**Background**

Mills and mixing plants fill sacks by machine but often still stack them by hand. A specialist maker of end-of-line equipment wants a palletizing robot arm with its own sack gripper, sold through dealers. The dealer's two fitters bolt it to the customer's floor and connect it to an existing control cabinet (400 V servo power, 24 V) and to works air at 6 bar.

**Goals**

- Carry 110 kg, gripper included, out to 2,403 mm from the swing axis.
- Take sacks of up to 40 kg, 650 mm long, 380 mm wide and 90 to 180 mm thick. They arrive on 50 mm rollers at 80 mm pitch.
- Set them down anywhere from 1,100 to 1,750 mm from the swing axis. The first layer lies 600 mm above the floor, and the sack must pass over a stack 2,200 mm high.
- Keep the sack level throughout.
- Swing ±185° at 145°/s and turn the sack ±360° at 420°/s. The two joints that carry it out and up run at 130 and 140°/s.

**Constraints**

- 300 a year, at a building cost of at most 36,000 US dollars without cabinet.
- Floor space 1,200 by 1,100 mm. Complete mass at most 1,600 kg.
- The arm must be set in place with a 1.5 t fork truck.
- Two shifts a day indoors, 0 to 40 °C, in flour and cement dust.
- Tool interface to ISO 9409-1-125-6-M10, so that dealers can fit other grippers.
- Safety to ISO 10218-1. If control fails, the swing must be stopped mechanically at full load, reach and speed. If power or air fails, the arm must hold its position and the gripper its sack.

**Design reasoning**

**Getting over a 2.2 m stack**

Height comes first. The gripper hangs about 580 mm below the tool flange while its jaws swing, and the flange 159 below the wrist pivot. With the arm on the floor and its shoulder at 600, the fingers would clear only about 990 mm at the inner edge of the pallet. So the arm stands on a 1,500 mm stand. The shoulder is then at 2,100, and the fingers clear about 2,490 at the worst radius. The price is at the bottom: the fingers get no lower than about 415 mm, so this machine needs its pallet on a conveyor.

Reach fixes the links. The shoulder is 280 ahead of the swing axis, the lower arm 945 long, the forearm 1,025, and the flange 200 ahead of the wrist. At the largest elbow angle, 155°, shoulder and wrist are 1,923 apart: 280 + 1,923 + 200 = 2,403.

**Level without a wrist motor**

A tilting drive at the wrist would keep the sack level, but it is a fifth motor and reducer, carried at the far end. The cost aim rules it out. Two levelling rods and a bell crank at the elbow do it passively. The front rod's pins stand 410 ahead of and 235 above their pivots. Over the forearm's travel, from 15° above level to 125° below, the rod stays at least 14° off its dead points.

The second question is where the forearm's motor sits. At the elbow it would be simple. But motor and reducer weigh 80 kg, and J2, the lower arm's axis, has little to spare. With the lower arm almost level, payload and everything beyond the elbow come to about 250 kg: 250 × 9.81 × 0.94 = 2,300 N m. Lower arm and link add about 700, which makes 3,000 against a lasting 3,400. A drive at the elbow would bring it to some 3,600. So J3 sits at the shoulder, opposite J2, and works the forearm through a 470 mm crank and a bowed link.

That link is loaded most with the elbow folded, where the crank is only 18° from the link's line. The drive's peak then pulls 9,000 / (0.47 × sin 18°) = 62 kN. The bow puts this 108 mm off the middle of a 42 by 110 section, which gives about 95 MPa along the straight middle and 115 inside the knees. Ductile iron yields at about 250; the link's fatigue is still to be worked out.

The forearm is aluminium A356. In iron it would weigh nearly 60 kg more by estimate, and J2 would again be over its rating. Its walls are 18 mm round the elbow and 11 toward the wrist. At the first window ahead of the elbow, J3's peak bends it by about 40 MPa. Round the elbow itself the estimate is up to 40 at the lasting torque, so about 105 at the peak. As-cast A356 yields at about 85, so the forearm is heat-treated to T6, which yields at about 165. That adds an oven run before machining. Over many millions of reversals T6 bears only about 60, so fatigue, also at the windows' edges, has to be worked out and the walls thickened as needed, and the forearm is still to be tested.

At 300 a year, dies for pieces this size would not pay, so base, turret, arms, links and wrist are poured in sand. They have 1.2 to 1.8° of draft on most faces and, as a rule, 3 mm of stock where they are machined. Windows in lower arm and forearm hold the cores, and foam plugs and one rubber cable grommet shut them against dust.

**Four drives from two motors**

J1, J2 and J3 each have the same 5.5 kW servo motor (30 N m lasting, 85 peak), and J2 and J3 the same reducer. That serves the cost.

- **J1, swing:** gears of 28 and 100 teeth and a 35.6:1 reducer make 127:1, for 2,850 N m lasting and 7,800 peak. The loaded arm's inertia is about 1,470 kg m² by estimate, so full speed takes half a second. The reducer is rated 3,136 and 7,840.
- **J2:** 30 × 143 × 0.8 = 3,400 N m, against the 3,000 above. The reducer is rated 4,900.
- **J3:** the same 3,400, against about 1,650 with the forearm level.
- **J4, sack turning:** a 1.5 kW motor at 65:1 gives 240 N m. On about 10 kg m² that reaches 420°/s in 0.3 s.

The reducers' own main bearings carry the links. Passive pivots have opposed tapered rollers behind lip seals. The J1 and J4 gears are cut last, in steel already tempered to 32 HRC. No quench warps them and no teeth need grinding, which again serves the cost.

J1's motor stands 160 mm beside its axis, which leaves the reducer's hollow middle to the cables. With a motor on the axis they would need an outside loop for 370° of swing. Here 740 mm of free cable takes 185°, or 250° a metre, and robot cables up to 5 mm thick bear that. The wrist's bundle climbs the rear rod, passes through the hollow elbow shaft and runs inside the forearm. A rotary union takes air and 24 V to the gripper.

**Stopping a runaway swing**

A fixed stop cannot allow ±185°, because the two ends overlap. So a 50 mm pin under the turret pushes a sliding dog 68 mm along a slot, onto a steel tube at 186°. The drive's peak puts 7,800 / 0.268 = 29 kN on the tube. In a crash it should fold at about 70 kN over 72 mm: 5.0 kJ, against an estimated 4.7 kJ in the loaded arm once the drive is cut. The tube is then renewed. Polyurethane buffers are meant to stop J2, J3 and the elbow; no sum shows yet that they can at full speed, so that has to be worked out and stronger ones fitted if needed.

**A hand under the sack**

Suction fails on dusty, porous paper, and side clamps squeeze a soft sack out of shape. Two jaws of eight 14 mm fingers reach under it instead. At 80 mm pitch they pass between the rollers with 8 mm to spare on each side. An 80 mm cylinder shuts each jaw: 2,830 N × 75 mm = 212 N m. A 32 mm press holds the sack down with 480 N. A check valve on each jaw cylinder keeps the jaw shut if air fails, and one on the press's downward port keeps the press on the sack. A short pilot hose from the lifting port opens that one when the press is to rise.

The frame is slotted aluminium profile and laser-cut plate. It needs no dies of its own, and a dealer can alter it.

**Putting it together**

The stand is welded from 80 mm square tube, and its four seats are milled afterwards. The arm is built and wired on trestles with its base open below. First comes the turret on its reducer, then lower arm and crank between the cheeks, elbow, link, wrist and rods, and last the harness and covers. A fork truck lifts it, folded and strapped, by two pockets onto the stand, where eight M20 screws and two dowels hold it. The gripper follows. For service, every reducer has a grease nipple and an outlet, and the connector panel can be drawn out on its cable slack.

**Check against the brief**

- 110 kg at 2,403 mm: met on J2's lasting torque at standstill. At full speed 5.5 kW leaves about 17 of the 30 N m, so long fast cycles at full reach are to be tested. The tilting load on the J1, J2 and J3 reducers' main bearings is still to be checked with their supplier.
- Sack of 40 kg: met if the gripper weighs its estimated 60 kg, which leaves 50.
- Sack size: met. There are 422 mm between the side plates' screw heads and 209 under the press's, and the press closes to 67. Those heads stand 6 and 8 mm proud on the sack and may mark or tear it, so flush screws in dimpled holes must replace them.
- Placing area: met. At 600 mm height the arm covers about 830 to 2,010 mm; over the stack it clears 2,490.
- Level sack: met by the linkage, whose rods are as long as the arms, 945 and 1,025 mm, on equal levers.
- Swing ±185° and turn ±360°: met. The swing's stop comes at 186°, and the rotary union has no end.
- Speeds: met without load, where the main motors turn at up to 3,340 of 4,000 rpm and the wrist's at 4,550 of 5,000. Lifting 110 kg at full reach and 130°/s takes 3,000 × 2.27 / 0.8 = 8.5 kW from a 5.5 kW motor. That is possible only in short strokes and is to be tested. First J2's mean load over a working cycle has to be worked out, and a larger motor fitted if this one can't last.
- Floor space: met, 1,010 by 930 mm over the feet, of 1,200 by 1,100.
- Mass: met, about 1,410 kg complete, of 1,600. The arm with its pockets is about 1,060 kg; its balance on the forks is to be tested. It is lifted from the base's front, with the arm turned 90° to the left, the lower arm 40° back and the forearm 22° below level. Turret and shoulder drives then bring at most 410 × 0.28 = 115 kg m, the lower arm and all beyond it about 15 by estimate, base and J1 hardly any. So the weight lies about 130 / 1,060 = 0.12 m left of the swing axis, between the pockets 0.40 to each side. Along them it is within 0.1 m of the axis by estimate, between their ends 0.15 behind it and 0.25 ahead. Toward the truck only J2's motor stands out, by 0.45 m, so the weight is about 0.5 m from the fork carriage, where a 1.5 t truck is rated. Facing straight ahead, the folded elbow would reach 0.79 m back and keep the mast about 0.9 m from the weight. With the front wheels some 0.4 m behind the carriage, that makes 1,060 × 1.3 = 1,380 kg m against 1,500 × 0.9 = 1,350, too much for the truck. Reached out as in the model, the arm would have its weight some 0.3 m to the side, almost over one fork. A strap, not in the model yet, must come with the arm and tie the turret to the truck's fork carriage, which rises with it, to keep it from tipping.
- Swing stop: missed if the drive still pushes at its peak. Its 29 kN over 72 mm add 2.1 kJ to the arm's 4.7, and the tube takes 5.0. With the drive cut, the margin is 6% and rests on a calculated folding force, which is to be tested. The tube must get a thicker wall that folds at well over (4.7 + 2.1) / 0.072 = 94 kN, proved in crash tests with the drive on; pin, dog, the keeper that holds the dog down, base and stand have to be worked out for that force, and turret, arm and the reducers' bearings for the harder stop.
- The rest of ISO 10218-1: to be tested together with the cabinet's stop circuit.
- Power and air failure: met on paper for the arm. The brake holds 40 × 143 = 5,720 N m against 3,000. Without a check valve the press would lose its 480 N and leave the sack to the jaws alone, so it has one on its downward port, with a hand release like the jaws'. The holding of jaws and press is to be tested.
- Tool interface: met, with six M10 on a 125 mm circle, an 80 mm recess and a 10 mm dowel.
- Cabinet and works air: the arm has its sockets and air inlet. Whether the existing cabinet has drives for three motors of 18 A and one of 4 A must be asked of the buyer.
- Dust, 0 to 40 °C and two-shift life: to be tested. The thick stop lugs of the castings also need a first pour cut open.
- Cost: not costed. Prices have to be gathered and held against the 36,000 dollars before release. Passive levelling, shared motors and reducers, sand castings and unground gears serve it.

The model that follows still has the thin tube of the swing stop and the gripper's proud screw heads. The stronger stop must be worked out, made and tested before its release.

design.py (build123d, millimetres) builds the pieces and their assembly, and ends with product, the parts list, where each made piece names the folder of its shop programs. Its other words: bodies: what moves as one, the first standing still; joins: how the copies of a body hold; joints: a tree, each at 0 in the pose drawn; stops: copies that meet at the end of a range; loops: pins that close a linkage; couples: gears, screws, belts and cables; order: each copy with the way it comes from, and how far; show: about six seconds of the product at work; stands: false if it is held, hung or bolted down; mounted: what a wall, door or bench holds; carries: the load of its use; yearly: how many are made in a year; spec: the ratings, loads, sizes and flows of such a product; drives: what moves each axis; tools: tool points with their payload; unit: two parts of one bought reducer or screw; harnesses: wires and cables with their ends, holds and runs, cut to length; tolerances: datums, sizes and fits that matter, by piece. Part 1 of 6:

FILE: design.py
"""Four-axis palletizing robot, 110 kg at 2,403 mm, on its stand, with a finger gripper for sacks.

Arm pieces are built with x forward or along the link, y to the arm's left and z up; round pieces stand along z.
"""

import math
from collections import defaultdict
from dataclasses import dataclass
from functools import cache
from types import SimpleNamespace as Sizes

from build123d import *


X, Y, Z = Vector(1, 0, 0), Vector(0, 1, 0), Vector(0, 0, 1)
SIDES = (1, -1)

# ---------------------------------------------------------------- axes and links
SHOULDER = (280, 600)  # J2 and J3: ahead of J1, above the mounting face
ARM_OFFSET = 50  # the links' middle plane, left of J1
LOWER_ARM, FOREARM, CRANK = 945, 1025, 470
CRANK_LEAD = 173  # degrees from the forearm to its tail and the crank
REAR_LEVER, FRONT_LEVER = (-360, 245), (410, 235)  # the levelling rods, off the main pivots
FLANGE_OUT, FLANGE_DOWN = 200, 159
POSE = {"J1": 30, "J2": 62, "J3": 69, "J4": -30}  # J2 forward of upright, J3 below level
RANGE = {"J1": (-185, 185), "J2": (-40, 85), "J3": (-15, 125), "J4": (-360, 360)}
ELBOW_ANGLE = (25, 155)  # between lower arm and forearm, kept by the controller; the larger gives the reach
OVERRUN, ELBOW_STOPS = 2, (23, 159)  # degrees: J2 and J3 meet their buffers so far past their ranges, the elbow at these angles
SPEED = {"J1": 145, "J2": 130, "J3": 140, "J4": 420}
PAYLOAD = 110  # gripper and sack together

# ---------------------------------------------------------------- shop practice
DRAFT = math.tan(math.radians(1.2))
STOCK = 3  # left on cast faces that are machined
LEAD_IN = 0.8
PLAY = 0.04  # off the diameter of a spigot or sliding seat
PILOT_PLAY = 0.02  # off the ground spigots of reducers and motors
G_EIGHTH, G_QUARTER = 9.73, 13.16  # pipe threads to ISO 228
PITCH = {3: 0.5, 4: 0.7, 5: 0.8, 6: 1, 8: 1.25, 10: 1.5, 12: 1.75, 16: 2, 20: 2.5, G_EIGHTH: 0.907, G_QUARTER: 1.337}
CLEAR = {3: 3.4, 4: 4.5, 5: 5.5, 6: 6.6, 8: 9, 10: 11, 12: 13.5, 16: 17.5, 20: 22}
HEAD = {3: 5.5, 4: 7, 5: 8.5, 6: 10, 8: 13, 10: 16, 12: 18, 16: 24, 20: 30}  # ISO 4762
COUNTERBORE = {4: 8, 5: 10, 6: 11, 8: 15, 10: 18, 12: 20, 16: 26}
HEX_KEY = {3: 2.5, 4: 3, 5: 4, 6: 5, 8: 6, 10: 8, 12: 10, 16: 14, 20: 17}
CLAMP_HOLE = 6.6
MASTER_PIN = 8  # reamed holes on both sides of each axis line up at its zero, for the pin that it is mastered with
CLIP_FOOT, EARTH_WASHER = 4, 0.7  # thicknesses
INGATE = 15  # its height on each side of the parting

# ---------------------------------------------------------------- drives
MAIN_MOTOR = Sizes(
    square=174, corner=48, flange=16, length=215, cap=45, spigot=114.3, circle=200, screw=12, shaft=35, reach=79, key=10, key_out=3,
    rotor=102, stack=100, front=(40, 80, 18), rear=(25, 52, 15), ring=156, socket=30, sockets=((-19, 191), (22, 191)),
)
WRIST_MOTOR = Sizes(
    square=100, corner=30, flange=10, length=140, cap=30, spigot=95, circle=115, screw=8, shaft=19, reach=45, key=6, key_out=2.5, rotor=54,
    stack=62, front=(25, 52, 15), rear=(15, 35, 11), socket=24, sockets=((0, 84), (0, 124)),
)
ENCODER_SOCKET = 20
SOCKET_STAND = 26  # from a motor's side to the middle of its plugs
# grease: radius and angle of the way through the carrier, which leads to the port on the reducer's far side
J1_REDUCER = Sizes(
    d=400, height=122, flange=(13, 110), spigot=330, carrier=280, hollow=96, sun=116, circle=368, screw=12, grip=16,
    angles=range(0, 360, 20), carrier_circle=220, carrier_screw=16, carrier_angles=range(15, 360, 30), sun_top=137, sun_flange=160,
    sun_circle=142, sun_screw=8, ratio=35.6, grease=(122, 0),
)
ARM_REDUCER = Sizes(
    d=330, height=125, flange=(8, 36), spigot=280, carrier=240, hollow=0, sun=28, circle=304, screw=12, grip=16,
    angles=[22.5 * k for k in range(16)], carrier_circle=200, carrier_screw=16, carrier_angles=[22.5 * k for k in range(16) if k % 4 != 2],
    ratio=143, grease=(106, 11.25),
)
J4_REDUCER = Sizes(
    d=190, height=72, flange=(6, 64), spigot=150, carrier=130, hollow=41, sun=50, circle=170, screw=8, grip=10,
    angles=range(-45, 240, 30), carrier_circle=100, carrier_screw=8, carrier_angles=range(15, 360, 60), sun_top=81, sun_flange=80,
    sun_circle=68, sun_screw=5, ratio=32.5, grease=(50, 40),
)
J1_GEARS = Sizes(
    module=2.5, pinion=28, wheel=100, width=26, rise=18, recess=4, grip=40, shoulder=120, hub_from=54, bearing=(110, 140, 16),
    pinion_hub=52, pinion_length=76, washer=46,
)
J4_GEARS = Sizes(
    module=2, pinion=34, wheel=68, width=16, rise=0, recess=3, grip=6, shoulder=55, hub_from=22, bearing=(50, 65, 7), pinion_hub=36,
    pinion_length=44, washer=30,
)
BACKLASH = 0.1  # off each tooth
SHAFT_STEP, PINION_WASHER = 7, 6  # from a motor's flange to its shaft's shoulder; thickness
THROW = 1.2  # of the reducers' eccentrics

# ---------------------------------------------------------------- pivots: tapered roller bearings and seals as bore, outside, width
# Each seal's seat and its track, or the nose of its sleeve, are also the bearing's shoulders, and keep clear of its cage.
# cup: the outer ring's width; collar: diameter and thickness of a sleeve's foot on the forearm.
ELBOW_PIVOT = Sizes(
    bearing=(80, 110, 20), cup=16, nose=86, seal=(90, 100, 8), collar=(112, 8), boss=72, gap=88, face=150, seat=112, lug=146,
    cap=134, circle=122, nut=(75, 2, 98, 13), hub=67, lock=228,
)
WRIST_PIVOT = Sizes(
    bearing=(60, 85, 17), cup=14, nose=66, seal=(70, 78, 5), collar=(88, 5), boss=72, gap=80, face=135, seat=100, lug=118,
    cap=112, circle=99, nut=(55, 2, 75, 11), hub=58, lock=90,
)
LINK_PIVOT = Sizes(
    bearing=(45, 75, 20), cup=15.5, seal=(52, 68, 7), shank=55, eye=106, back=-37, front=27, gap=40, face=64, head=98, circle=78,
    ring_circle=90, spacer=4,
)
ROD_PIVOT = Sizes(
    bearing=(30, 55, 17), cup=13, seal=(35, 47, 7), shank=40, eye=82, width=57, gap=3, grip=42, seat=18, head=66, circle=53, cap=78,
    cap_circle=66, spacer=4, nut=(30, 1.5, 45, 7),
)
THRUST_RING = Sizes(nose=36, d=40, step=3, thick=5)  # between a rod's bearing and its nut, which it keeps off the cage
CAGE_ROOM = 4  # behind a cup's back
SEAL_LEAD = Sizes(angle=20, room=7)  # the taper that opens a fork's seal; from the cage's room to that seal
SPACER_PLAY = 0.6  # the bore keeps a spacer this near the middle until its pin comes
LARGE_SEAL, WRIST_TUBE_SEAL, SHAFT_PLUG = (90, 110, 10), (38, 50, 7), (62, 8)
SHAFT_LOCK = Sizes(screw=12, length=30, dog=(8.5, 6), hole=10, engaged=5, y=50)  # ISO 4028, through the forearm into each of its shafts
BELL_HUB = Sizes(d=150, inner=156, outer=234, shoulder=14, bore=102)  # its bearings stand back to back on the shoulder
SHAFT_BORE, WRIST_BORE = 56, 40  # both shafts are hollow bar; the elbow's is the cables' way
SHAFT_HEAD = 14
SHAFT_WINDOW = Sizes(width=44, length=68, corner=16, grommet=23, slot=(44, 24), squeeze=0.3)  # the elbow's; grommet: off its axis
# A bell-mouthed liner keeps the cables off that shaft's mouth and bore, and a grommet off its window. The bush in the liner grips them,
# so that the elbow's twist ends there and they pass the window at rest.
LINER = Sizes(d=55, bore=49, throat=40, end=44, seat=60, flange=89, thick=9, mouth=7, circle=76, screw=4, grip=4.5)
CABLE_BUSH = Sizes(d=46, bore=16, length=24, squeeze=1.5, edge=4, slit=0.6)
REAR_ROD_FACE, FRONT_ROD_FACE = 232, 172  # lug faces on turret and bell crank, left of the links' middle plane
WRIST_ROD_FACE = FRONT_ROD_FACE - ROD_PIVOT.width - 2 * ROD_PIVOT.gap

# ---------------------------------------------------------------- base and turret
BASE = Sizes(
    foot=600, relief=8, floor=28, foot_top=38, seat=35, bolts=((195, 255), 266), deck=170, ceiling=137, back=-370, box=228, ears=197,
    pads=232, drain=(226, 151),
)
FORK_POCKET = Sizes(width=180, height=100, wall=5, span=(-150, 250), y=395, top=140, plate=(200, 244, 16), pad=292, screws=(70, 268))
J1_CARRIER = 165
# J1's stop: a pin under the turret pushes a dog along a slot in the base, onto a steel tube at each end. The tube bears the drive's
# peak torque. In a crash it folds at about 70 kN over its stroke, and is renewed: that takes 5 kJ, and the loaded arm brings
# 4.7 kJ at full reach and speed.
STOP = Sizes(radius=268, pad=198, depth=38, foot=(66, 66), play=0.5, post=(44, 30), height=80, travel=68, pin=50, socket=60, keeper=12)
CRUSH_TUBE = Sizes(width=50, height=30, wall=2.5, length=102, stroke=72, screw=18)
RATING_PLATE = Sizes(size=(115, 22), thick=1, at=(-152, 180))  # on the base's right ear
# Polyurethane buffers as diameter, height, stud. Those of the shoulder stand in pairs across the path of the hubs' lugs.
ELBOW_BUFFER, SHOULDER_BUFFER = (50, 40, 10), (60, 40, 12)
HUB_STOP = Sizes(radius=217, front=-56, rear=230, pitch=62, lower_arm=-53, crank=80, plate=2)
TURRET = Sizes(face=J1_CARRIER + J1_REDUCER.flange[1], parting=280, flange=480, drum=424, deck=372, pad=398, cheek_in=175, cheek_out=246)
J1_MASTER, SHOULDER_MASTER = 226, 192  # radii of the mastering holes
J1_MOTOR_ANGLE = 249
PLATE = Sizes(d=344, outer=240, seat=218, end=171, carrier=176, spigot=270, play=0.15, circle=308)  # shoulder plate, off the links' middle plane
HUB = Sizes(d=364, face=PLATE.carrier - ARM_REDUCER.flange[1], floor=46, pilot=20)
WRIST = Sizes(face=-72, parting=-69, deck=-22, pad=-8, drum=206)
TOOL_FLANGE = Sizes(d=160, circle=125, recess=80, play=0.1, thread=10, dowel=10, thick=26, pilot=3)  # ISO 9409-1-125-6-M10

# ---------------------------------------------------------------- link bodies as rows: x, y from, y to, z from, z to
LOWER_ARM_ROWS = [
    (60, -112, 4, -150, 22), (225, -112, 4, -150, 22), (330, -110, 55, -146, 20), (560, -112, 64, -145, 20), (735, -146, 146, -138, 44),
    (820, -146, 146, -122, 56), (945, -146, 146, -66, 66),
]
LOWER_ARM_MID, LOWER_ARM_WALL = -25, 14
FOREARM_ROWS = [
    (-466, -62, 62, 9, 105), (-330, -64, 64, 54, 186), (-190, -65, 65, 48, 238), (-120, -65, 65, 12, 246), (-40, -65, 65, -48, 250),
    (30, -65, 65, -52, 250), (110, -65, 65, 52, 248), (190, -65, 65, 92, 246), (330, -63, 63, 78, 214), (520, -60, 60, 38, 162),
    (900, -60, 60, -44, 62), (1025, -60, 60, -52, 52),
]
# Round the elbow the walls keep the stress under 40 MPa at rated torque and at about 105 at the peak, for which the A356 is
# heat-treated to T6
FOREARM_WALLS = [(-466, 18), (220, 18), (520, 11), (1025, 11)]  # x, thickness
# The windows that the cores are held through, on top (side 1) and below; black foam plugs shut them.
LOWER_ARM_WINDOWS = Sizes(size=(92, 52), rows=LOWER_ARM_ROWS, x=(300, 460, 620), y=LOWER_ARM_MID, sides=SIDES)
FOREARM_WINDOWS = Sizes(size=(88, 44), rows=FOREARM_ROWS, x=(355, 590, 825), y=0, sides=SIDES)
TAIL_WINDOW = Sizes(size=(74, 40), rows=FOREARM_ROWS, x=(-245,), y=0, sides=(1,))
WEB_WINDOW = Sizes(size=(44, 44), rows=FOREARM_ROWS, x=(-118,), y=0, sides=(-1,))
PLUG = Sizes(thick=10, sunk=1, squeeze=1.5)  # squeeze: on each side
# The cables leave the forearm aslant through the middle window on top, in a slit grommet that grips them
OUTLET = Sizes(window=(FOREARM_WINDOWS.x[1], 1), slot=(22, 15.5), slit=1.5, angle=60)
CRANK_ROWS = [(90, 30, 128, -110, 135), (215, 28, 124, -62, 112), (285, 8, 104, -54, 88), (375, -61, 70, -52, 60), (470, -61, 70, -49, 49)]
CRANK_MID = 50
LINK_BOW, LINK_DEPTH, LINK_KNEE, LINK_THICK = 108, 110, 185, 42
ROD_SHANK = (28, 36)  # across, deep

# ---------------------------------------------------------------- stand
STAND = Sizes(
    width=780, depth=700, height=1500, top=25, skim=2, tube=80, wall=5, inset=5, rails=(235, 840, 1437), foot=(-80, 160), foot_thick=16,
    gusset=(105, 250, 10),
)
RECEIVER = Sizes(d=200, length=560, feet=360, y=-150, lift=60, ports=(60, 180))

# ---------------------------------------------------------------- gripper: x across the sack, y along it, z up from the tool flange
PROFILE = Sizes(width=40, height=80, slot=8.2, lip=4, chamber=20, depth=12)
GRIPPER = Sizes(
    adapter=(200, 146, 14), web=(16, 44), deck=(320, 260, 14), beam_x=140, beam_length=520, cross_length=640, hanger=(210, 60, 25),
    shaft_x=175, shaft=25, shaft_height=36.5, arm_y=235, arm_thick=20, lever=(80, 232), pin=16, cylinder_y=118, opening=44,
)
# A jaw's shaft steps up from its bearings to the arms and again to the lever, whose cross pin lies across the cylinder's pull: the
# stalled cylinder bends it by about 100 MPa
JAW_SEATS = Sizes(arm=30, lever=35, land=140, taper=10, journal=38, arm_hub=32, lever_hub=30)
JAW = Sizes(
    out=60, down=250, bar=30, bar_length=620, fingers=8, pitch=80, finger=14, finger_drop=85, finger_reach=200, finger_bend=28, tip=2,
    play=0.25,
)
PRESS = Sizes(
    body=(48, 112, 200), bore=32, rod=16, piston=(15, 35), cushion=10, guides=39, stroke=150, plate=(220, 480, 28), thick=2.5, face=-322,
    ports=(-105, -170),
)


# ================================================================ geometry
def polar(radius, angle):
    return radius * math.cos(math.radians(angle)), radius * math.sin(math.radians(angle))


def across(axis, u, v, h):
    """The point (u, v) of a section at h along an axis: (x, y) along Z, (x, z) along Y, (y, z) along X."""
    return Vector(u, v, h) if axis.Z else Vector(u, h, v) if axis.Y else Vector(h, u, v)


def polar_way(angle):
    """The direction that rises from x by an angle, in the links' plane."""
    return across(Y, *polar(1, angle), 0)


def bolt_ring(centre, axis, d, angles):
    """Points on a circle; a number in place of the angles spreads that many, half a step off x."""
    angles = [(k + 0.5) * 360 / angles for k in range(angles)] if isinstance(angles, int) else angles
    return [Vector(centre) + across(axis, *polar(d / 2, a), 0) for a in angles]


def spot(at, up=Z):
    """The place of a round piece or feature: its z along up."""
    x = Y if abs(up.X) > 0.9 else X
    return Plane(at, x_dir=x - up * x.dot(up), z_dir=up).location


def rounded(corners):
    """Counter-clockwise corners (u, v, radius) as the circles that round them."""
    circles = []
    for before, (u, v, r), after in zip([corners[-1], *corners], corners, [*corners[1:], corners[0]]):
        a, b = (Vector(p[0] - u, p[1] - v).normalized() for p in (before, after))
        turn = b.cross(a).Z
        centre = Vector(u, v) + (a + b) * (r / abs(turn) if r else 0)
        circles.append((centre.X, centre.Y, math.copysign(r, turn)))
    return circles


def oblong(u0, u1, v0, v1, r):
    return rounded([(u0, v0, r), (u1, v0, r), (u1, v1, r), (u0, v1, r)])


def centred(length, width, r=0):
    return oblong(-length / 2, length / 2, -width / 2, width / 2, r)


def grid(x, y):
    return sorted({(x * sx, y * sy) for sx in SIDES for sy in SIDES})


def belt(circles, axis=Z, h=0, grow=0):
    """The outline drawn counter-clockwise round circles (u, v, radius); a negative radius is a hollow, 0 a sharp corner."""
    circles = [(u, v, r + grow) for u, v, r in circles]

    def on(circle, angle):
        return across(axis, circle[0] + circle[2] * math.cos(angle), circle[1] + circle[2] * math.sin(angle), h)

    if len(circles) == 1:
        return Wire.make_circle(circles[0][2], Plane(spot(across(axis, *circles[0][:2], h), axis)).rotated(tuple(axis * 200)))
    pairs = list(zip(circles, [*circles[1:], circles[0]]))
    normals = [math.atan2(b[1] - a[1], b[0] - a[0]) - math.acos((a[2] - b[2]) / math.dist(a[:2], b[:2])) for a, b in pairs]
    edges = []
    for (a, b), came, goes in zip(pairs, [normals[-1], *normals], normals):
        sweep = (goes - came) % math.copysign(math.tau, a[2])
        if a[2]:
            edges.append(Edge.make_three_point_arc(on(a, came), on(a, came + sweep / 2), on(a, goes)))
        edges.append(Edge.make_line(on(a, goes), on(b, goes)))
    return Wire(edges)


def prism(circles, axis, start, end):
    return Solid.extrude(Face(belt(circles, axis, start)), axis * (end - start))


def slab(circles, axis, start, end, parting, edges=(0, 0), draft=DRAFT):
    """A cast plate or boss from start to end, drafted away from the parting, with the edges of its two faces rounded."""
    widest = min(max(parting, start), end)
    if draft:
        solid = Solid.make_loft([belt(circles, axis, h, -draft * abs(h - widest)) for h in sorted({start, widest, end})], ruled=True)
    else:
        solid = prism(circles, axis, start, end)
    for h, radius in zip((start, end), edges):
        if radius:
            solid = solid.fillet(radius, [e for e in solid.edges() if abs((e @ 0.5).dot(axis) - h) < 1e-4])
    return solid


def blended(rows, x, blend=45):
    """A beam's sizes at x, with the corners between its rows smoothed."""

    def straight(x):
        a, b = next(((a, b) for a, b in zip(rows, rows[1:]) if x <= b[0]), rows[-2:])
        return [p + (q - p) * (x - a[0]) / (b[0] - a[0]) for p, q in zip(a[1:], b[1:])]

    return [sum(column) / 9 for column in zip(*(straight(x + blend * k / 4) for k in range(-4, 5)))]


def beam(rows, mid, radius, walls=None, span=None):
    """A smooth cast beam along x through rows, parted at y = mid; with walls (x, thickness), the room inside it."""
    first, last = span or (rows[0][0], rows[-1][0])
    count, sections = round((last - first) / 35), []
    for x in (first + (last - first) * k / count for k in range(count + 1)):
        slopes = [(b - a) / 20 for a, b in zip(blended(rows, x - 10), blended(rows, x + 10))]
        wall = row_at(walls, x)[1] if walls else 0
        y0, y1, z0, z1 = (v + way * wall * math.hypot(1, s) for v, s, way in zip(blended(rows, x), slopes, (1, -1, 1, -1)))
        right, left = 1.5 * DRAFT * (mid - y0), 1.5 * DRAFT * (y1 - mid)
        corners = [
            (y0, z0 + right, radius), (mid, z0, 0), (y1, z0 + left, radius), (y1, z1 - left, radius), (mid, z1, 0), (y0, z1 - right, radius)
        ]
        sections.append(belt(rounded(corners), X, x))
    return Solid.make_loft(sections)


def row_at(rows, x):
    a, b = next((a, b) for a, b in zip(rows, rows[1:]) if x <= b[0])
    return [p + (q - p) * (x - a[0]) / (b[0] - a[0]) for p, q in zip(a, b)]


def half_section(profile):
    """The face that is revolved about z, from points (diameter, z)."""
    points = [p for p, q in zip(profile, [*profile[1:], profile[0]]) if math.dist(p, q) > 1e-6]
    return Face(Wire.make_polygon([(d / 2, 0, z) for d, z in points]))


def spun(profile):
    return Solid.revolve(half_section(profile), 360, Axis.Z)


def tube(bore, d, start, end):
    return [(bore, start), (d, start), (d, end), (bore, end)]


def broken(profile, size=0.5):
    """A counter-clockwise profile with its square outer corners chamfered."""
    points = []
    for before, corner, after in zip([profile[-1], *profile], profile, [*profile[1:], profile[0]]):
        a, b = (Vector((p[0] - corner[0]) / 2, p[1] - corner[1]) for p in (before, after))
        if corner[0] and b.cross(a).Z > 0 and abs(a.dot(b)) < 1e-9 and min(a.length, b.length) > 2 * size:
            points += [(corner[0] + 2 * size * way.X, corner[1] + size * way.Y) for way in (a.normalized(), b.normalized())]
        else:
            points.append(corner)
    return points


# ================================================================ machined features
@dataclass
class Pocket:
    """A flat-bottomed cut whose floor lies at each point of at: round (size a diameter) or oblong (size: length, width, corner radius).

    cored: the opening that is there already; fit: a seat with a lead-in; over: stock above its mouth.
    Of two seats in line, the first is only roughed; the second is bored on, by beyond, through both.
    """

    note: str
    at: list
    up: Vector
    size: object
    depth: float = STOCK
    cored: float = 0
    fit: bool = False
    over: float = 0
    ingate: tuple = None
    roughed: bool = False
    beyond: float = 0

    def solid(self):
        top = self.depth + self.over + 1
        if isinstance(self.size, tuple):
            length, width, r = self.size
            ends = [((length / 2 - r) * s, (width / 2 - r) * s, r) for s in SIDES]
            return prism(ends if 2 * r == min(length, width) else oblong(-length / 2, length / 2, -width / 2, width / 2, r), Z, 0, top)
        if not self.fit:
            return spun(tube(0, self.size, 0, top))
        mouth = self.size + 2 * LEAD_IN
        return spun([(0, 0), (self.size, 0), (self.size, self.depth - LEAD_IN), (mouth + 0.4, self.depth + 0.2), (0, self.depth + 0.2)])


@dataclass
class Groove:
    """A ring-shaped cut between two diameters, with its floor at each point of at: a seal's groove, or the shoulder round a spigot."""

    note: str
    at: list
    up: Vector
    inner: float
    outer: float
    depth: float
    spigot: bool = False

    def solid(self):
        lead = LEAD_IN * self.spigot
        return spun([
            (self.inner, 0),
            (self.outer, 0),
            (self.outer, self.depth + 1),
            (self.inner - 2 * (lead + self.spigot), self.depth + 1),
            (self.inner, self.depth - lead),
        ])


@dataclass
class Holes:
    """Holes that start at each point of at. A tapped one has its thread to depth; head: a counterbore (diameter, depth); sink: a
    countersink's diameter."""

    note: str
    at: list
    up: Vector
    d: float
    depth: float
    tapped: bool = False
    through: bool = False
    reamed: bool = False
    head: tuple = None
    sink: float = 0
    over: float = 0
    jig: bool = False

    @property
    def drill(self):
        return round(20 * (self.d - (PITCH[self.d] if self.tapped else 0.3 * self.reamed))) / 20

    @property
    def drilled(self):
        """The depth of the drill's full diameter."""
        return self.depth + (0.5 if self.through else 3 * PITCH[self.d] if self.tapped else 1.5 * (self.reamed and not self.jig))

    @property
    def point(self):
        return self.drill / 2 * math.tan(math.radians(31 if self.jig else 20))

    def solid(self):
        top, end = self.over + 0.5, self.depth + 0.5 * self.through
        profile = [(0, -end)] if self.through else [(0, -self.drilled - self.point), (self.drill, -self.drilled), (self.drill, -end)]
        profile.append((self.d, -end))
        if self.head:
            profile += [(self.d, -self.head[1]), (self.head[0], -self.head[1])]
        if self.sink:
            profile += [(self.d, (self.d - self.sink) / 2), (self.sink + 0.4, 0.2)]
        return spun([*profile, (profile[-1][0], top), (0, top)])


def tapped(note, at, up, d, depth, **more):
    return Holes(note, at, up, d, depth, tapped=True, **more)


def clearance(note, at, up, screw, depth, grip=None, **more):
    """Through holes for cap screws; with grip, counterbored so as to leave that much under the head."""
    return Holes(
        note, at, up, CLEAR[screw], depth, through=True, **({"head": (COUNTERBORE[screw], depth - grip)} if grip and grip < depth else {}),
        **more,
    )


def countersunk(note, at, up, screw, depth):
    return clearance(note, at, up, screw, depth, sink=2.24 * screw, jig=True)


def clamp_holes(at, up, depth):
    """Holes by which a casting is screwed to the mill's plate"""
    return Holes("clamping holes", at, up, CLAMP_HOLE, depth, through=True, over=2, jig=True)


def master_hole(at, up, depth, **more):
    return Holes("mastering hole", [at], up, MASTER_PIN, depth, reamed=True, **more)


def gate_flat(at, out, up, width, above):
    """The small flat where a casting's ingate, at the parting, is milled off"""
    size, below = (20, width + 30, 10) if out.X else (width + 30, 20, 10), 2 if up == Z else INGATE + 1
    return Pocket("gate flat", [Vector(at) + out * 8 - up * below], up, size, below + above, ingate=(Vector(at), out, width))


def machine(features):
    """Takes the features off the part that is being built."""
    for feature in features:
        cutter = feature.solid()
        add([spot(at, feature.up) * cutter for at in feature.at], mode=Mode.SUBTRACT, clean=False)


# ================================================================ base
FOOT_BOLTS = [(x * sx, BASE.bolts[1] * sy) for sx in SIDES for sy in SIDES for x in BASE.bolts[0]]
BOX_CEILING = 144
BASE_CLIP, EARTH_SCREW = Vector(-170, -75, BOX_CEILING), Vector(-175, 70, BOX_CEILING)
BASE_DOWELS, BASE_DOWEL = [(270, 205 * side) for side in SIDES], (16, 50)
BASE_COVER = Sizes(d=500, thick=2, seat=BASE.relief + STOCK, screws=bolt_ring((0, 0, 0), Z, 476, 8))
BASE_DRAIN = Vector(BASE.drain[0], 0, BASE.drain[1])
STOP_FLOOR, STOP_END = STOP.pad - STOP.depth, STOP.travel + STOP.foot[1] / 2 + CRUSH_TUBE.length
KEEPER_SCREWS = [p for y in (22, 54, 86, 118, 186) for p in grid(47, y)]  # closest where the dog's heel lifts in a crash
PANEL = Sizes(width=440, height=140, thick=4, gasket=4, foam=6, sleeve=10, z=88, window=(380, 96))
PANEL_SCREWS = [(y, 60 * s) for y in (-205, -70, 70, 205) for s in SIDES]
J1_TUBE = Sizes(d=90, bore=60, flange=130, thick=8, circle=112, screw=6, length=TURRET.pad + 2 - BASE.ceiling)
BASE_CUTS = [
    clamp_holes(
        [(x, y * side, BASE.foot_top) for x, y in ((-135, 278), (135, 278), (278, 135), (278, 75)) for side in SIDES], Z,
        BASE.foot_top - BASE.relief,
    ),
    gate_flat((BASE.foot / 2, 0, BASE.relief), X, Z, 50, 30),
    Pocket("foot pads", [(*p, 0) for p in grid(BASE.pads, BASE.pads)], -Z, (160, 160, 40)),
    Pocket("seat of the carrier screws", [(0, 0, BASE.ceiling)], -Z, 270, cored=84),
    Pocket("cover seat", [Z * BASE_COVER.seat], -Z, BASE_COVER.d + 6, cored=448),
    tapped("cover screws", [at + Z * BASE_COVER.seat for at in BASE_COVER.screws], -Z, 6, 10),
    Holes("dowels", [(*p, 0) for p in BASE_DOWELS], -Z, BASE_DOWEL[0], BASE.foot_top, through=True, reamed=True),
    Pocket("fork pocket seats", [(0, 262 * side, FORK_POCKET.top) for side in SIDES], Z, (FORK_POCKET.plate[0] + 24, 72, 10)),
    tapped("fork pocket screws", [(*p, FORK_POCKET.top) for p in grid(*FORK_POCKET.screws)], Z, 16, 28, over=STOCK, jig=True),
    Pocket("bolt seats", [(*p, BASE.seat) for p in FOOT_BOLTS], Z, 36),
    clearance("foot bolts", [(*p, BASE.seat) for p in FOOT_BOLTS], Z, 20, BASE.seat + STOCK, over=STOCK, jig=True),
    Pocket("deck", [(0, 0, BASE.deck)], Z, 330, cored=270),
    Pocket("carrier pilot", [(0, 0, J1_CARRIER)], Z, J1_REDUCER.carrier, BASE.deck - J1_CARRIER, cored=84, fit=True),
    Pocket("cable tube seat", [(0, 0, BASE.ceiling - 0.5)], Z, J1_TUBE.d, J1_CARRIER - BASE.ceiling + 0.5, cored=84, fit=True),
    clearance(
        "carrier screws", bolt_ring((0, 0, J1_CARRIER), Z, J1_REDUCER.carrier_circle, J1_REDUCER.carrier_angles), Z, 16,
        J1_CARRIER - BASE.ceiling + STOCK, over=STOCK, jig=True,
    ),
    tapped("cable tube screws", bolt_ring((0, 0, BASE.ceiling), Z, J1_TUBE.circle, 4), -Z, 6, 14),
    Holes("grease way", [(*polar(*J1_REDUCER.grease), J1_CARRIER)], Z, 6, J1_CARRIER - BASE_DRAIN.Z),
    Holes("grease way", [BASE_DRAIN], X, 8, BASE_DRAIN.X - J1_REDUCER.grease[0] + 4, jig=True),
    tapped("grease outlet", [BASE_DRAIN], X, G_EIGHTH, 11, jig=True),
    Pocket("stop pad", [(-STOP.radius - 5, 0, STOP.pad)], Z, (146, 460, 20), cored=50),
    Pocket("stop slot", [(-STOP.radius, 0, STOP_FLOOR)], Z, (STOP.foot[0] + STOP.play, 2 * STOP_END, 8), STOP.depth),
    tapped("keeper screws", [(x - STOP.radius, y, STOP.pad) for x, y in KEEPER_SCREWS], Z, 10, 26),
    tapped("crush buffer screws", [(-STOP.radius, side * (STOP_END - CRUSH_TUBE.screw), STOP_FLOOR) for side in SIDES], Z, 6, 9.5),
    master_hole((-J1_MASTER, 0, STOP.pad), Z, 20),
    tapped("clip spacer and earth screw", [BASE_CLIP, EARTH_SCREW], -Z, 6, 13, jig=True),
    tapped("panel screws", [(BASE.back, y, PANEL.z + z) for y, z in PANEL_SCREWS], -X, 6, 14, jig=True),
]


@cache
def base_body():
    half, low = BASE.foot / 2, BASE.relief
    with BuildPart() as body:
        add(slab(oblong(-half, half, -half, half, 60), Z, low, BASE.foot_top, low, (0, 6)))
        with Locations(*grid(BASE.pads, BASE.pads)):
            add(slab(oblong(-62, 62, -62, 62, 54), Z, -STOCK, low, low))
        add(slab([(0, 0, 250)], Z, low, BASE.deck, low, (0, 14), draft=0.22))
        add(slab([(0, 0, 158)], Z, low, BASE.deck + STOCK, low))
        add(slab(oblong(BASE.back - 6, -80, -BASE.box, BASE.box, 12), Z, low, BASE.deck - 4, low, (0, 5)))
        for y0, y1 in ((75, BASE.box - 5), (5 - BASE.box, -75)):
            add(slab(oblong(BASE.back - 2, -334, y0, y1, 8), Z, 150, BASE.ears, low, (0, 5)))
        add(slab(oblong(-STOP.radius - 72, -STOP.radius + 62, 4 - BASE.box, BASE.box - 4, 20), Z, 150, STOP.pad + STOCK, low))
        with Locations((-STOP.radius, 0)):
            add(slab(centred(STOP.foot[0] - 5, 2 * STOP_END - 6, 10), Z, STOP_FLOOR + STOCK, 205, 205, (4, 0), 0.04), mode=Mode.SUBTRACT)
        for x, side in grid(FORK_POCKET.screws[0], 1):
            add(slab(oblong(x - 22, x + 22, *sorted((170 * side, FORK_POCKET.pad * side)), 16), Z, low, FORK_POCKET.top + STOCK, low))
        add(slab(oblong(180, BASE_DRAIN.X + DRAFT * (BASE_DRAIN.Z - low), -22, 22, 9), Z, low, BASE.deck - 2, low, (0, 4)))
        rib = slab([(200, 0, 12), (305, 0, 12)], Z, low, 150, low) & prism(
            [(150, 0, 0), (330, 0, 0), (330, 25, 0), (195, 160, 0), (150, 160, 0)], Y, -20, 20
        )
        add([Rot(0, 0, 45 * side) * rib for side in SIDES])
    return body.part


@cache
def base_room():
    """The cables' room, shut by the cover below and the panel at the rear"""
    (width, height), z = PANEL.window, PANEL.z
    with BuildPart() as room:
        add(slab([(0, 0, 226)], Z, -40, BASE.ceiling - STOCK, BASE.relief, (0, 16), draft=0.22))
        add(slab(oblong(BASE.back + 24, -140, -204, 204, 20), Z, BASE.floor, BOX_CEILING, BASE.relief, (8, 8)))
        add(prism(oblong(-width / 2, width / 2, z - height / 2, z + height / 2, 12), X, BASE.back - 10, BASE.back + 40))
        add(
            slab(
                oblong(BASE.back - 60, BASE.back + 20, -250, 250, 10), Z, -40, 210, BASE.relief
            ) & prism(oblong(-500, BASE.back, -300, 300, 0), Z, -50, 220)
        )
        add(slab([(0, 0, 42)], Z, 120, 215, 0))
        add(slab([(0, 0, 137)], Z, J1_CARRIER + STOCK, 200, 0))
    return room.part


def make_base():
    with BuildPart() as base:
        add(base_body())
        add(base_room(), mode=Mode.SUBTRACT)
        machine(BASE_CUTS)
    return base.part


# ================================================================ turret
J1_MOTOR = polar(J1_GEARS.module * (J1_GEARS.pinion + J1_GEARS.wheel) / 2, J1_MOTOR_ANGLE)
ROD_FOOT = (SHOULDER[0] + REAR_LEVER[0], SHOULDER[1] + REAR_LEVER[1])
J1_GEAR_Z = J1_CARRIER + J1_REDUCER.sun_top - J1_GEARS.recess
J1_BEARING_Z = J1_GEAR_Z + J1_GEARS.hub_from
SPACER_FACE = 288  # seats of the spacers on the left cheek
DECK_CLIP, RIGHT_CLIP = Vector(-8, 150, TURRET.deck), Vector(100, 2 * ARM_OFFSET - SPACER_FACE, 445)
COVER_SPACERS, CLIP_SPACERS = [(-106, 540), (-106, 350), (35, 345)], [(-54, 590)]
CHEEK_CLAMPS = [(145, 415), (120, 475)]
BRACKET_SCREWS = [(-106, -22), (-72, -22)]
TURRET_GREASE = [(*polar(150, angle), TURRET.deck) for angle in (185, 150)]  # inlet and vent; the outlet is in the base
CRANK_BUFFER = Vector(-70, 92, 426)  # the crank comes down on it as J3 rises


def shoulder_at(side, off):
    return Vector(SHOULDER[0], ARM_OFFSET + side * off, SHOULDER[1])


def buffer_seat(angle, y=0, out=0):
    """A point of the face that a pair of shoulder buffers stands on, and the way that they point."""
    up = polar_way(angle + (90 if angle == HUB_STOP.front else -90))
    return shoulder_at(1, y) + polar_way(angle) * (HUB_STOP.radius + out) - up * SHOULDER_BUFFER[1], up


HUB_BUFFERS = [
    buffer_seat(angle, y + side * HUB_STOP.pitch / 2)
    for angle, y in ((HUB_STOP.front, HUB_STOP.lower_arm), (HUB_STOP.rear, HUB_STOP.lower_arm), (HUB_STOP.front, HUB_STOP.crank))
    for side in SIDES
]
PLATE_ANGLE = math.degrees(HUB_STOP.plate / HUB_STOP.radius)  # the first pair stands on a plate, and is met so much sooner


def rod_lug_cuts(at, toward, **drilling):
    """A lug for a rod pin: at lies on the face toward the rod, and the pin's head sits in the other."""
    p, head = ROD_PIVOT, Vector(at) - toward * ROD_PIVOT.grip
    return [
        Pocket("lug face", [at], toward, 104, STOCK + 2),
        Pocket("seat of the pin's head", [head], -toward, p.head + 2, 16),
        Pocket("pin bore", [min(Vector(at), head, key=Y.dot) - Y * 0.5], Y, p.shank, p.grip + 0.5, fit=True),
        tapped("pin screws", bolt_ring(head, Y, p.circle, 4), -toward, 5, 14, **drilling),
    ]


def motor_seat_cuts(motor, at, up, depth, cored, **more):
    return [
        Pocket("motor pilot", [Vector(at) - up * depth], up, motor.spigot, depth, cored=cored, fit=True, **more),
        tapped("motor screws", bolt_ring(at, up, motor.circle, 4), up, motor.screw, 2 * motor.screw + 1),
    ]


TURRET_CUTS = [
    clamp_holes(bolt_ring((0, 0, 298), Z, 452, (140, 149, 158, 167, 174, 190, 200, 210, 220, 284, 292)), Z, 298 - TURRET.parting),
    *(clamp_holes([(x, y, z) for x, z in CHEEK_CLAMPS], Y * side, 70) for side, y in ((1, 294), (-1, -194))),
    clamp_holes([(-90, 289, 720)], Y, 58),
    gate_flat((-TURRET.flange / 2, 0, TURRET.parting), -X, -Z, 60, 2),
    Pocket("reducer face", [(0, 0, TURRET.face)], -Z, 420, cored=320),
    Pocket("reducer pilot", [(0, 0, TURRET.face + 16)], -Z, J1_REDUCER.spigot, 16, cored=320, fit=True),
    tapped("reducer screws", bolt_ring((0, 0, TURRET.face), Z, J1_REDUCER.circle, J1_REDUCER.angles), -Z, 12, 23),
    Pocket("ceiling", [(0, 0, J1_BEARING_Z)], -Z, 190, cored=104),
    Pocket(
        "centre gear bearing", [(0, 0, J1_BEARING_Z + J1_GEARS.bearing[2])], -Z, J1_GEARS.bearing[1], J1_GEARS.bearing[2], cored=104,
        fit=True,
    ),
    Pocket("relief", [(0, 0, J1_BEARING_Z + J1_GEARS.bearing[2] + 3)], -Z, 132, 3, cored=104),
    Pocket("stop pin boss", [(STOP.radius, 0, TURRET.face)], -Z, 90, cored=40),
    Pocket("stop pin socket", [(STOP.radius, 0, TURRET.face + STOP.socket)], -Z, STOP.pin, STOP.socket, fit=True),
    Holes("socket's vent", [(STOP.radius, 0, 394)], Z, 6, 62, through=True, over=2, jig=True),
    master_hole((-J1_MASTER, 0, TURRET.parting), -Z, 18, through=True),
    Pocket("motor pad", [(J1_MOTOR[0] - 5, J1_MOTOR[1], TURRET.pad)], Z, (204, 214, 32)),
    Pocket("centre pad", [(0, 0, TURRET.pad)], Z, 152, cored=96),
    Pocket("bracket seat", [(-84, -30, TURRET.pad)], Z, (104, 80, 12)),
    Pocket("tube seal", [(0, 0, TURRET.pad - LARGE_SEAL[2])], Z, *LARGE_SEAL[1:], cored=98, fit=True),
    *motor_seat_cuts(MAIN_MOTOR, (*J1_MOTOR, TURRET.pad), Z, 8, 100),
    Groove("motor O-ring", [(*J1_MOTOR, TURRET.pad - 2.3)], Z, MAIN_MOTOR.ring, MAIN_MOTOR.ring + 8.4, 2.3),
    tapped("cable bracket screws", [(*p, TURRET.pad) for p in BRACKET_SCREWS], Z, 8, 19),
    *(tapped("buffer", [at], up, SHOULDER_BUFFER[2], 16, jig=True) for at, up in [*HUB_BUFFERS, (CRANK_BUFFER, Z)]),
    *(
        master_hole(shoulder_at(side, PLATE.outer) + polar_way(angle) * SHOULDER_MASTER, Y * side, 60, through=True)
        for side, angle in ((-1, 180), (1, CRANK_LEAD))
    ),
    tapped("clip spacer", [DECK_CLIP], Z, 6, 12, jig=True),
    tapped("grease ways", TURRET_GREASE, Z, 6, 18, through=True, jig=True),
    *(cut for side in SIDES for cut in (
        Pocket("plate recess", [shoulder_at(side, PLATE.seat + STOCK)], Y * side, PLATE.d + 2, 24, cored=338),
        Pocket("plate seat", [shoulder_at(side, PLATE.seat)], Y * side, PLATE.d + 2, cored=262),
        Pocket(
            "plate pilot", [shoulder_at(side, TURRET.cheek_in)], Y * side, PLATE.spigot, PLATE.seat - TURRET.cheek_in, cored=262, fit=True
        ),
        tapped(
            "plate screws", bolt_ring(shoulder_at(side, PLATE.seat), Y, PLATE.circle, 16), Y * side, 12, PLATE.seat - TURRET.cheek_in - 2,
            through=True,
        ),
    )),
    *rod_lug_cuts((ROD_FOOT[0], ARM_OFFSET + REAR_ROD_FACE, ROD_FOOT[1]), Y, over=5, jig=True),
    tapped("spacers", [(x, SPACER_FACE, z) for x, z in COVER_SPACERS + CLIP_SPACERS], Y, 6, 13, head=(18, 0), over=8),
    tapped("spacers", [RIGHT_CLIP], -Y, 6, 13, head=(18, 0), over=8),
]
# Flats on the cheeks' tops, where the feet that the casting is milled on come off
TURRET_FEET = [
    Pocket("cast-on feet", [(SHOULDER[0], y, z)], Z, (60, length, 10), depth)
    for y, z, length, depth in ((-190, 804, 124, 92), (266, 790, 76, 106))
]


def cheek(circles, side):
    """An upright wall of the turret, thinner toward its top."""
    low, rise = TURRET.parting, 700
    y0, y1 = sorted(ARM_OFFSET + side * off for off in (TURRET.cheek_in, TURRET.cheek_out))
    wedge = [
        (y0 - 100 * DRAFT, low - 100, 0), (y1 + 100 * DRAFT, low - 100, 0), (y1 - rise * DRAFT, low + rise, 0),
        (y0 + rise * DRAFT, low + rise, 0),
    ]
    wall = (prism(circles, Y, y0 - 10, y1 + 10) & prism(wedge, X, -300, 600)).solid()
    wall = wall.fillet(7, [e for face in wall.faces() if abs(face.normal_at().Y) > 0.9 for e in face.edges()])
    return wall.split(Plane.XY.offset(low))


@cache
def turret_body():
    low, (mx, my) = TURRET.parting, J1_MOTOR
    with BuildPart() as body:
        add(slab([(0, 0, TURRET.flange / 2)], Z, low, 298, low, (0, 4)))
        add(slab([(0, 0, 204)], Z, TURRET.face - STOCK, low, low))
        add(slab([(0, 0, TURRET.drum / 2)], Z, low, TURRET.deck, low, (0, 12)))
        add(slab(oblong(mx - 95, mx + 95, my - 95, my + 95, 34), Z, low, TURRET.pad + STOCK, low))
        add(slab([(0, 0, 86)], Z, 360, TURRET.pad - 5, low, (0, 5)))
        add(slab([(0, 0, 72)], Z, 360, TURRET.pad + STOCK, low))
        add(slab(oblong(-128, -40, -66, 2, 12), Z, 360, TURRET.pad + STOCK, low))
        add(slab([(CRANK_BUFFER.X, CRANK_BUFFER.Y, 34)], Z, 360, CRANK_BUFFER.Z, low, (0, 2)))
        front, rear = ([buffer_seat(angle, out=out)[0] for out in (40, -36)] for angle in (HUB_STOP.front, HUB_STOP.rear))
        top = TURRET.deck - 2
        saddle = [(-120, low, 0), (90, low, 0), *((p.X, p.Z, 5) for p in front), (295, 398, 60), (150, top, 60), (-117, top, 10)]
        add(prism(rounded(saddle), Y, -160, 260))
        block, y = rounded([(150, top - 6, 3), (290, top, 3), *((p.X, p.Z, 5) for p in rear[::-1])]), ARM_OFFSET + HUB_STOP.lower_arm
        add(prism(block, Y, y - HUB_STOP.pitch - 3, y + HUB_STOP.pitch + 3))
        add(slab([(180, 0, 54), (STOP.radius, 0, 44)], Z, low, 360, low))
        add(slab([(STOP.radius, 0, 40)], Z, TURRET.face - STOCK, low, low))
        add(cheek([(*SHOULDER, 206), (72, 270, 10), (95, 270, 10)], -1))
        add(cheek([(*SHOULDER, 192), (60, 800, -70), (*ROD_FOOT, 49), (-142, 270, 10), (20, 270, 10)], 1))
    return body.part


@cache
def turret_room():
    """The gear case, the cheeks' bores, and the left cheek's pockets with the cable window."""
    with BuildPart() as room:
        ceiling = J1_BEARING_Z - STOCK
        add(
            spun([
                (0, 230), (318, 230), (321, TURRET.parting), (321, 316), (380, 326), (380, 346), (364, 354), (196, 354), (176, ceiling),
                (105, ceiling), (100, 445), (0, 445),
            ])
        )
        add(slab([(DECK_CLIP.X, DECK_CLIP.Y, 13)], Z, 347, 360, 360), mode=Mode.SUBTRACT)  # keeps the spacer's hole out of the grease
        add(slab([(*J1_MOTOR, 52)], Z, 309, 445, 0, (6, 0)))
        add(slab([(STOP.radius, 0, STOP.pin / 2 - 2)], Z, 240, TURRET.face + STOP.socket - STOCK, 0, (0, 4)))
        for side in SIDES:
            add(
                spot(shoulder_at(side, 0), Y * side) * spun([
                    (0, 168), (263, 168), (263, PLATE.seat + STOCK), (339, PLATE.seat + STOCK), (339, 255), (0, 255)
                ])
            )
        add(slab(rounded([(-38, 378, 20), (115, 378, 20), (72, 520, 60), (66, 660, 20), (-38, 660, 20)]), Y, 254, 305, 0, (8, 0), draft=0))
        add(slab(rounded([(-130, 390, 16), (-58, 390, 16), (-58, 660, 16), (-120, 660, 16)]), Y, 215, 262, 0, (0, 8), draft=0))
        add(prism(rounded([(-22, 390, 16), (88, 390, 16), (52, 520, 16), (-22, 520, 16)]), Y, 220, 260))
        # pockets that lighten the saddle and the motor's pad from below
        left, (mx, my) = rounded([
            (-100, 150, 14), (150, 72, 14), (262, 72, 14), (262, 242, 14), (60, 242, 14), (10, 276, 14), (-100, 276, 14)
        ]), J1_MOTOR
        for pocket in (left, oblong(140, 262, -142, -72, 14), [(mx - 58, my - 58, 20)]):
            add(slab(pocket, Z, 240, 348, TURRET.parting, (0, 5)) - slab([(0, 0, 209)], Z, 230, 350, TURRET.parting, draft=-DRAFT))
    return room.part


def make_turret():
    with BuildPart() as turret:
        add(turret_body())
        add(turret_room(), mode=Mode.SUBTRACT)
        machine(TURRET_CUTS + TURRET_FEET)
    return turret.part


# The shoulder plate stands along z, with its motor face at 0.
PLATE_SEAT, PLATE_END, PLATE_CARRIER = (off - PLATE.outer for off in (PLATE.seat, PLATE.end, PLATE.carrier))
CARRIER_GRIP = J1_CARRIER - BASE.ceiling
PLATE_GREASE = Vector(polar(ARM_REDUCER.grease[0], -ARM_REDUCER.grease[1]))
SHOULDER_PLATE_CUTS = [
    clamp_holes(bolt_ring((0, 0, -1), Z, PLATE.circle + 10, 4), Z, 24),
    clamp_holes(bolt_ring((0, 0, STOCK), Z, 136, 4), Z, 57),
    gate_flat((-PLATE.d / 2, 0, PLATE_SEAT - STOCK), -X, Z, 28, 25),
    Pocket("motor face", [(0, 0, 0)], Z, 262, cored=106),
    *motor_seat_cuts(MAIN_MOTOR, (0, 0, 0), Z, 8, 106, roughed=True),
    tapped("grease inlet", [PLATE_GREASE], Z, 6, 10),
    Holes("grease way", [PLATE_GREASE + Z * PLATE_CARRIER], -Z, 5, -PLATE_CARRIER - 12, through=True),
    Groove("motor O-ring", [(0, 0, -2.3)], Z, MAIN_MOTOR.ring, MAIN_MOTOR.ring + 8.4, 2.3),
    clearance("plate screws", bolt_ring((0, 0, 0), Z, PLATE.circle, 16), Z, 12, STOCK - PLATE_SEAT, grip=STOCK + 10),
    clearance(
        "carrier screws", bolt_ring((0, 0, 0), Z, ARM_REDUCER.carrier_circle, ARM_REDUCER.carrier_angles), Z, 16, -PLATE_CARRIER,
        grip=CARRIER_GRIP,
    ),
    Pocket("spigot's end", [(0, 0, PLATE_END)], -Z, 284, cored=172),
    Pocket("carrier pilot", [(0, 0, PLATE_CARRIER)], -Z, ARM_REDUCER.carrier, PLATE_CARRIER - PLATE_END, cored=172, fit=True),
    Pocket("motor pilot, in line", [(0, 0, 0.5)], -Z, MAIN_MOTOR.spigot, 54.5, cored=106, fit=True),
    Groove("spigot and shoulder", [(0, 0, PLATE_SEAT)], -Z, PLATE.spigot - PLATE.play, PLATE.d + 6, PLATE_SEAT - PLATE_END, spigot=True),
]


@cache
def shoulder_plate_body():
    low, end = PLATE_SEAT - STOCK, PLATE_END - STOCK
    return spun([
        (106, low), (108, -54), (168, -54), (178, end), (PLATE.spigot + 5, end), (PLATE.spigot + 8, low), (PLATE.d, low), (PLATE.d - 1, -4),
        (PLATE.d - 7, -1), (256, -1), (252, STOCK), (108, STOCK),
    ])


def make_shoulder_plate():
    with BuildPart() as plate:
        add(shoulder_plate_body())
        machine(SHOULDER_PLATE_CUTS)
    return plate.part


# ================================================================ lower arm and crank
def hub_room(side):
    """The reducer's room in a hub"""
    d, pilot = ARM_REDUCER.spigot, HUB.face - HUB.pilot
    profile = [
        (0, HUB.floor), (d - 2, HUB.floor), (d + 8, HUB.floor + 5), (d + 8, pilot - 16), (d + 5, pilot), (d - 6, pilot + 4),
        (d - 6, HUB.face), (d - 9, HUB.face + 50), (0, HUB.face + 50),
    ]
    return spot((0, 0, 0), Y * side) * spun(profile)

def hub_outlet(side):
    """Where the grease that is pressed in at the shoulder plate leaves, behind the reducer."""
    radius, out = HUB.d / 2 - DRAFT * (70 - (CRANK_MID if side > 0 else -LOWER_ARM_MID)), polar_way(135)
    return out * radius + Y * side * 75, out


def hub_lug(face, heel, span, parting):
    """A stop lug with its radial face at that angle; heel: the radius at which its back runs out, and the degrees to there."""
    tip, way = HUB_STOP.radius + 34, math.copysign(1, heel[1])
    corners = [(*polar(170, face), 6), (*polar(tip, face), 6), (*polar(tip - 3, face + 9 * way), 20), (*polar(heel[0], face + heel[1]), 6)]
    return slab(rounded(corners[::int(way)]), Y, *span, parting, (3, 3))


def hub_cuts(side):
    r, up, (at, out) = ARM_REDUCER, Y * side, hub_outlet(side)
    return [
        Pocket("reducer face", [up * HUB.face], up, HUB.d + 6, cored=r.spigot - 8),
        Pocket("reducer pilot", [up * (HUB.face - HUB.pilot)], up, r.spigot, HUB.pilot, cored=r.spigot - 8, fit=True),
        tapped("reducer screws", bolt_ring(up * HUB.face, Y, r.circle, r.angles), up, r.screw, 23),
        tapped("grease outlet", [at], out, G_EIGHTH, 11, over=2, jig=True),
        Holes("grease way", [at], out, 8, 38, through=True, jig=True),
    ]


def seal_seat(floors, up, seal):
    """The room for a bearing's cage, and the seal behind it, under the floors of bearing seats."""
    depth = CAGE_ROOM + seal[2]
    return Pocket("seal seat", [Vector(at) - up * depth for at in floors], up, seal[1], depth, cored=seal[1] - 12, fit=True)


def fork_seal(pivot):
    """The floor of a fork's seal, off the middle plane."""
    return pivot.seat - CAGE_ROOM - SEAL_LEAD.room - pivot.seal[2]


def fork_cuts(pivot, x):
    """Bearing and seal seats in both lugs of a fork."""
    cored, floor, inner = pivot.seal[1] - 12, fork_seal(pivot), pivot.gap - 1
    return [cut for side in SIDES for cut in (
        Pocket("lug face", [(x, side * pivot.face, 0)], Y * side, pivot.lug + 6, cored=cored),
        Pocket("bearing seat", [(x, side * pivot.seat, 0)], Y * side, pivot.bearing[1], pivot.face - pivot.seat, cored, fit=True),
        Pocket("seal seat", [(x, side * floor, 0)], Y * side, pivot.seal[1], pivot.seat - floor, cored, fit=True),
        Pocket("sleeve's way", [(x, side * inner, 0)], Y * side, sum(pivot.seal[:2]) / 2, floor - inner, cored),
        tapped("cap screws", bolt_ring((x, side * pivot.face, 0), Y, pivot.circle, 6), Y * side, 5, 14),
    )]


def oval(length, width):
    return [(x, 0, width / 2) for x, _ in grid((length - width) / 2, 0)]


def window_places(windows):
    """The middle of each window by its x and side, with z out of the wall."""
    places, step = {}, windows.size[0] / 3
    for x in windows.x:
        for side in windows.sides:
            behind, ahead = (blended(windows.rows, at)[2 + (side > 0)] for at in (x - step, x + step))
            places[x, side] = spot((x, windows.y, (behind + ahead) / 2), Vector(behind - ahead, 0, 2 * step).normalized() * side)
    return places


def window_cores(*kinds):
    return [place * prism(oval(*windows.size), Z, -30, 55) for windows in kinds for place in window_places(windows).values()]


def wall_clamp_holes(rows, stations, wall):
    sections = [row_at(rows, x) for x in stations]
    return [
        clamp_holes([(s[0], s[k] + 2 * side, (s[3] + s[4]) / 2) for s in sections], Y * side, wall + 6) for side, k in ((1, 2), (-1, 1))
    ]


# The pair below stops the folding elbow, the pair on top the opening one.
LOWER_ARM_BUFFERS = [
    ([Vector(x, y, z) for y in (30, -30)], up.normalized())
    for x, z, up in ((715, -140, Vector(0.08, 0, -1)), (778, 52, Vector(-0.14, 0, 1)))
]
LUG_SPAN = [HUB_STOP.lower_arm + side * HUB_STOP.pitch for side in (-1, 1)]
LOWER_ARM_CUTS = [
    *wall_clamp_holes(LOWER_ARM_ROWS, (380, 460, 540, 780), LOWER_ARM_WALL),
    gate_flat((-HUB.d / 2, LOWER_ARM_MID, 0), -X, Y, 30, 42),
    *hub_cuts(-1),
    *fork_cuts(ELBOW_PIVOT, LOWER_ARM),
    *(tapped("buffers", at, up, ELBOW_BUFFER[2], LOWER_ARM_WALL + 4, through=True, over=2, jig=True) for at, up in LOWER_ARM_BUFFERS),
    master_hole((0, LUG_SPAN[0], SHOULDER_MASTER), -Y, 20),
]


@cache
def lower_arm_body():
    mid, face = LOWER_ARM_MID, ELBOW_PIVOT.face + STOCK
    with BuildPart() as body:
        add(beam(LOWER_ARM_ROWS, mid, 20))
        add(slab([(0, 0, HUB.d / 2)], Y, -HUB.face - STOCK, 16, mid, (0, 8)))
        add(hub_lug(HUB_STOP.front - 90 + RANGE["J2"][1] + OVERRUN + PLATE_ANGLE, (290, 32), LUG_SPAN, mid))
        add(hub_lug(HUB_STOP.rear - 90 + RANGE["J2"][0] - OVERRUN, (172, -42), LUG_SPAN, mid))
        add(slab([(LOWER_ARM, 0, ELBOW_PIVOT.lug / 2 + 1)], Y, -face, face, mid))
        add([spot((a + b) / 2, up) * slab(centred(62, 122, 20), Z, -9, 0, -9, draft=0.4) for (a, b), up in LOWER_ARM_BUFFERS])
    return body.part


@cache
def lower_arm_room():
    mid, p = LOWER_ARM_MID, ELBOW_PIVOT
    with BuildPart() as room:
        add(beam(LOWER_ARM_ROWS, mid, 10, [(x, LOWER_ARM_WALL) for x in (0, LOWER_ARM)], (110, 802)))
        add(prism([(0, 0, 168)], Y, -150, 50), mode=Mode.SUBTRACT)
        add(window_cores(LOWER_ARM_WINDOWS))
        add(slab(oblong(818, 1060, -170, 110, 20), Y, -p.gap, p.gap, mid, (14, 14)))
        add(slab([(LOWER_ARM, 0, p.seal[1] / 2 - STOCK)], Y, -190, 190, mid))
        add(hub_room(-1))
        add(spot((0, 0, 0), Y) * spun([(0, -30), (296, -30), (316, -20), (324, 16), (322, 50), (0, 50)]))
    return room.part


def make_lower_arm():
    with BuildPart() as arm:
        add(lower_arm_body())
        add(lower_arm_room(), mode=Mode.SUBTRACT)
        machine(LOWER_ARM_CUTS)
    return arm.part


def line_bore(note, x, z, d, inner, face, cored=0):
    """Two bores that are roughed from their own sides and finished in one pass from the right."""
    return [
        Pocket(note, [(x, inner, z)], Y, d, face - inner, cored, fit=True, roughed=True),
        Pocket(note, [(x, -inner, z)], -Y, d, face - inner, cored, fit=True, beyond=inner + face + 0.5),
    ]
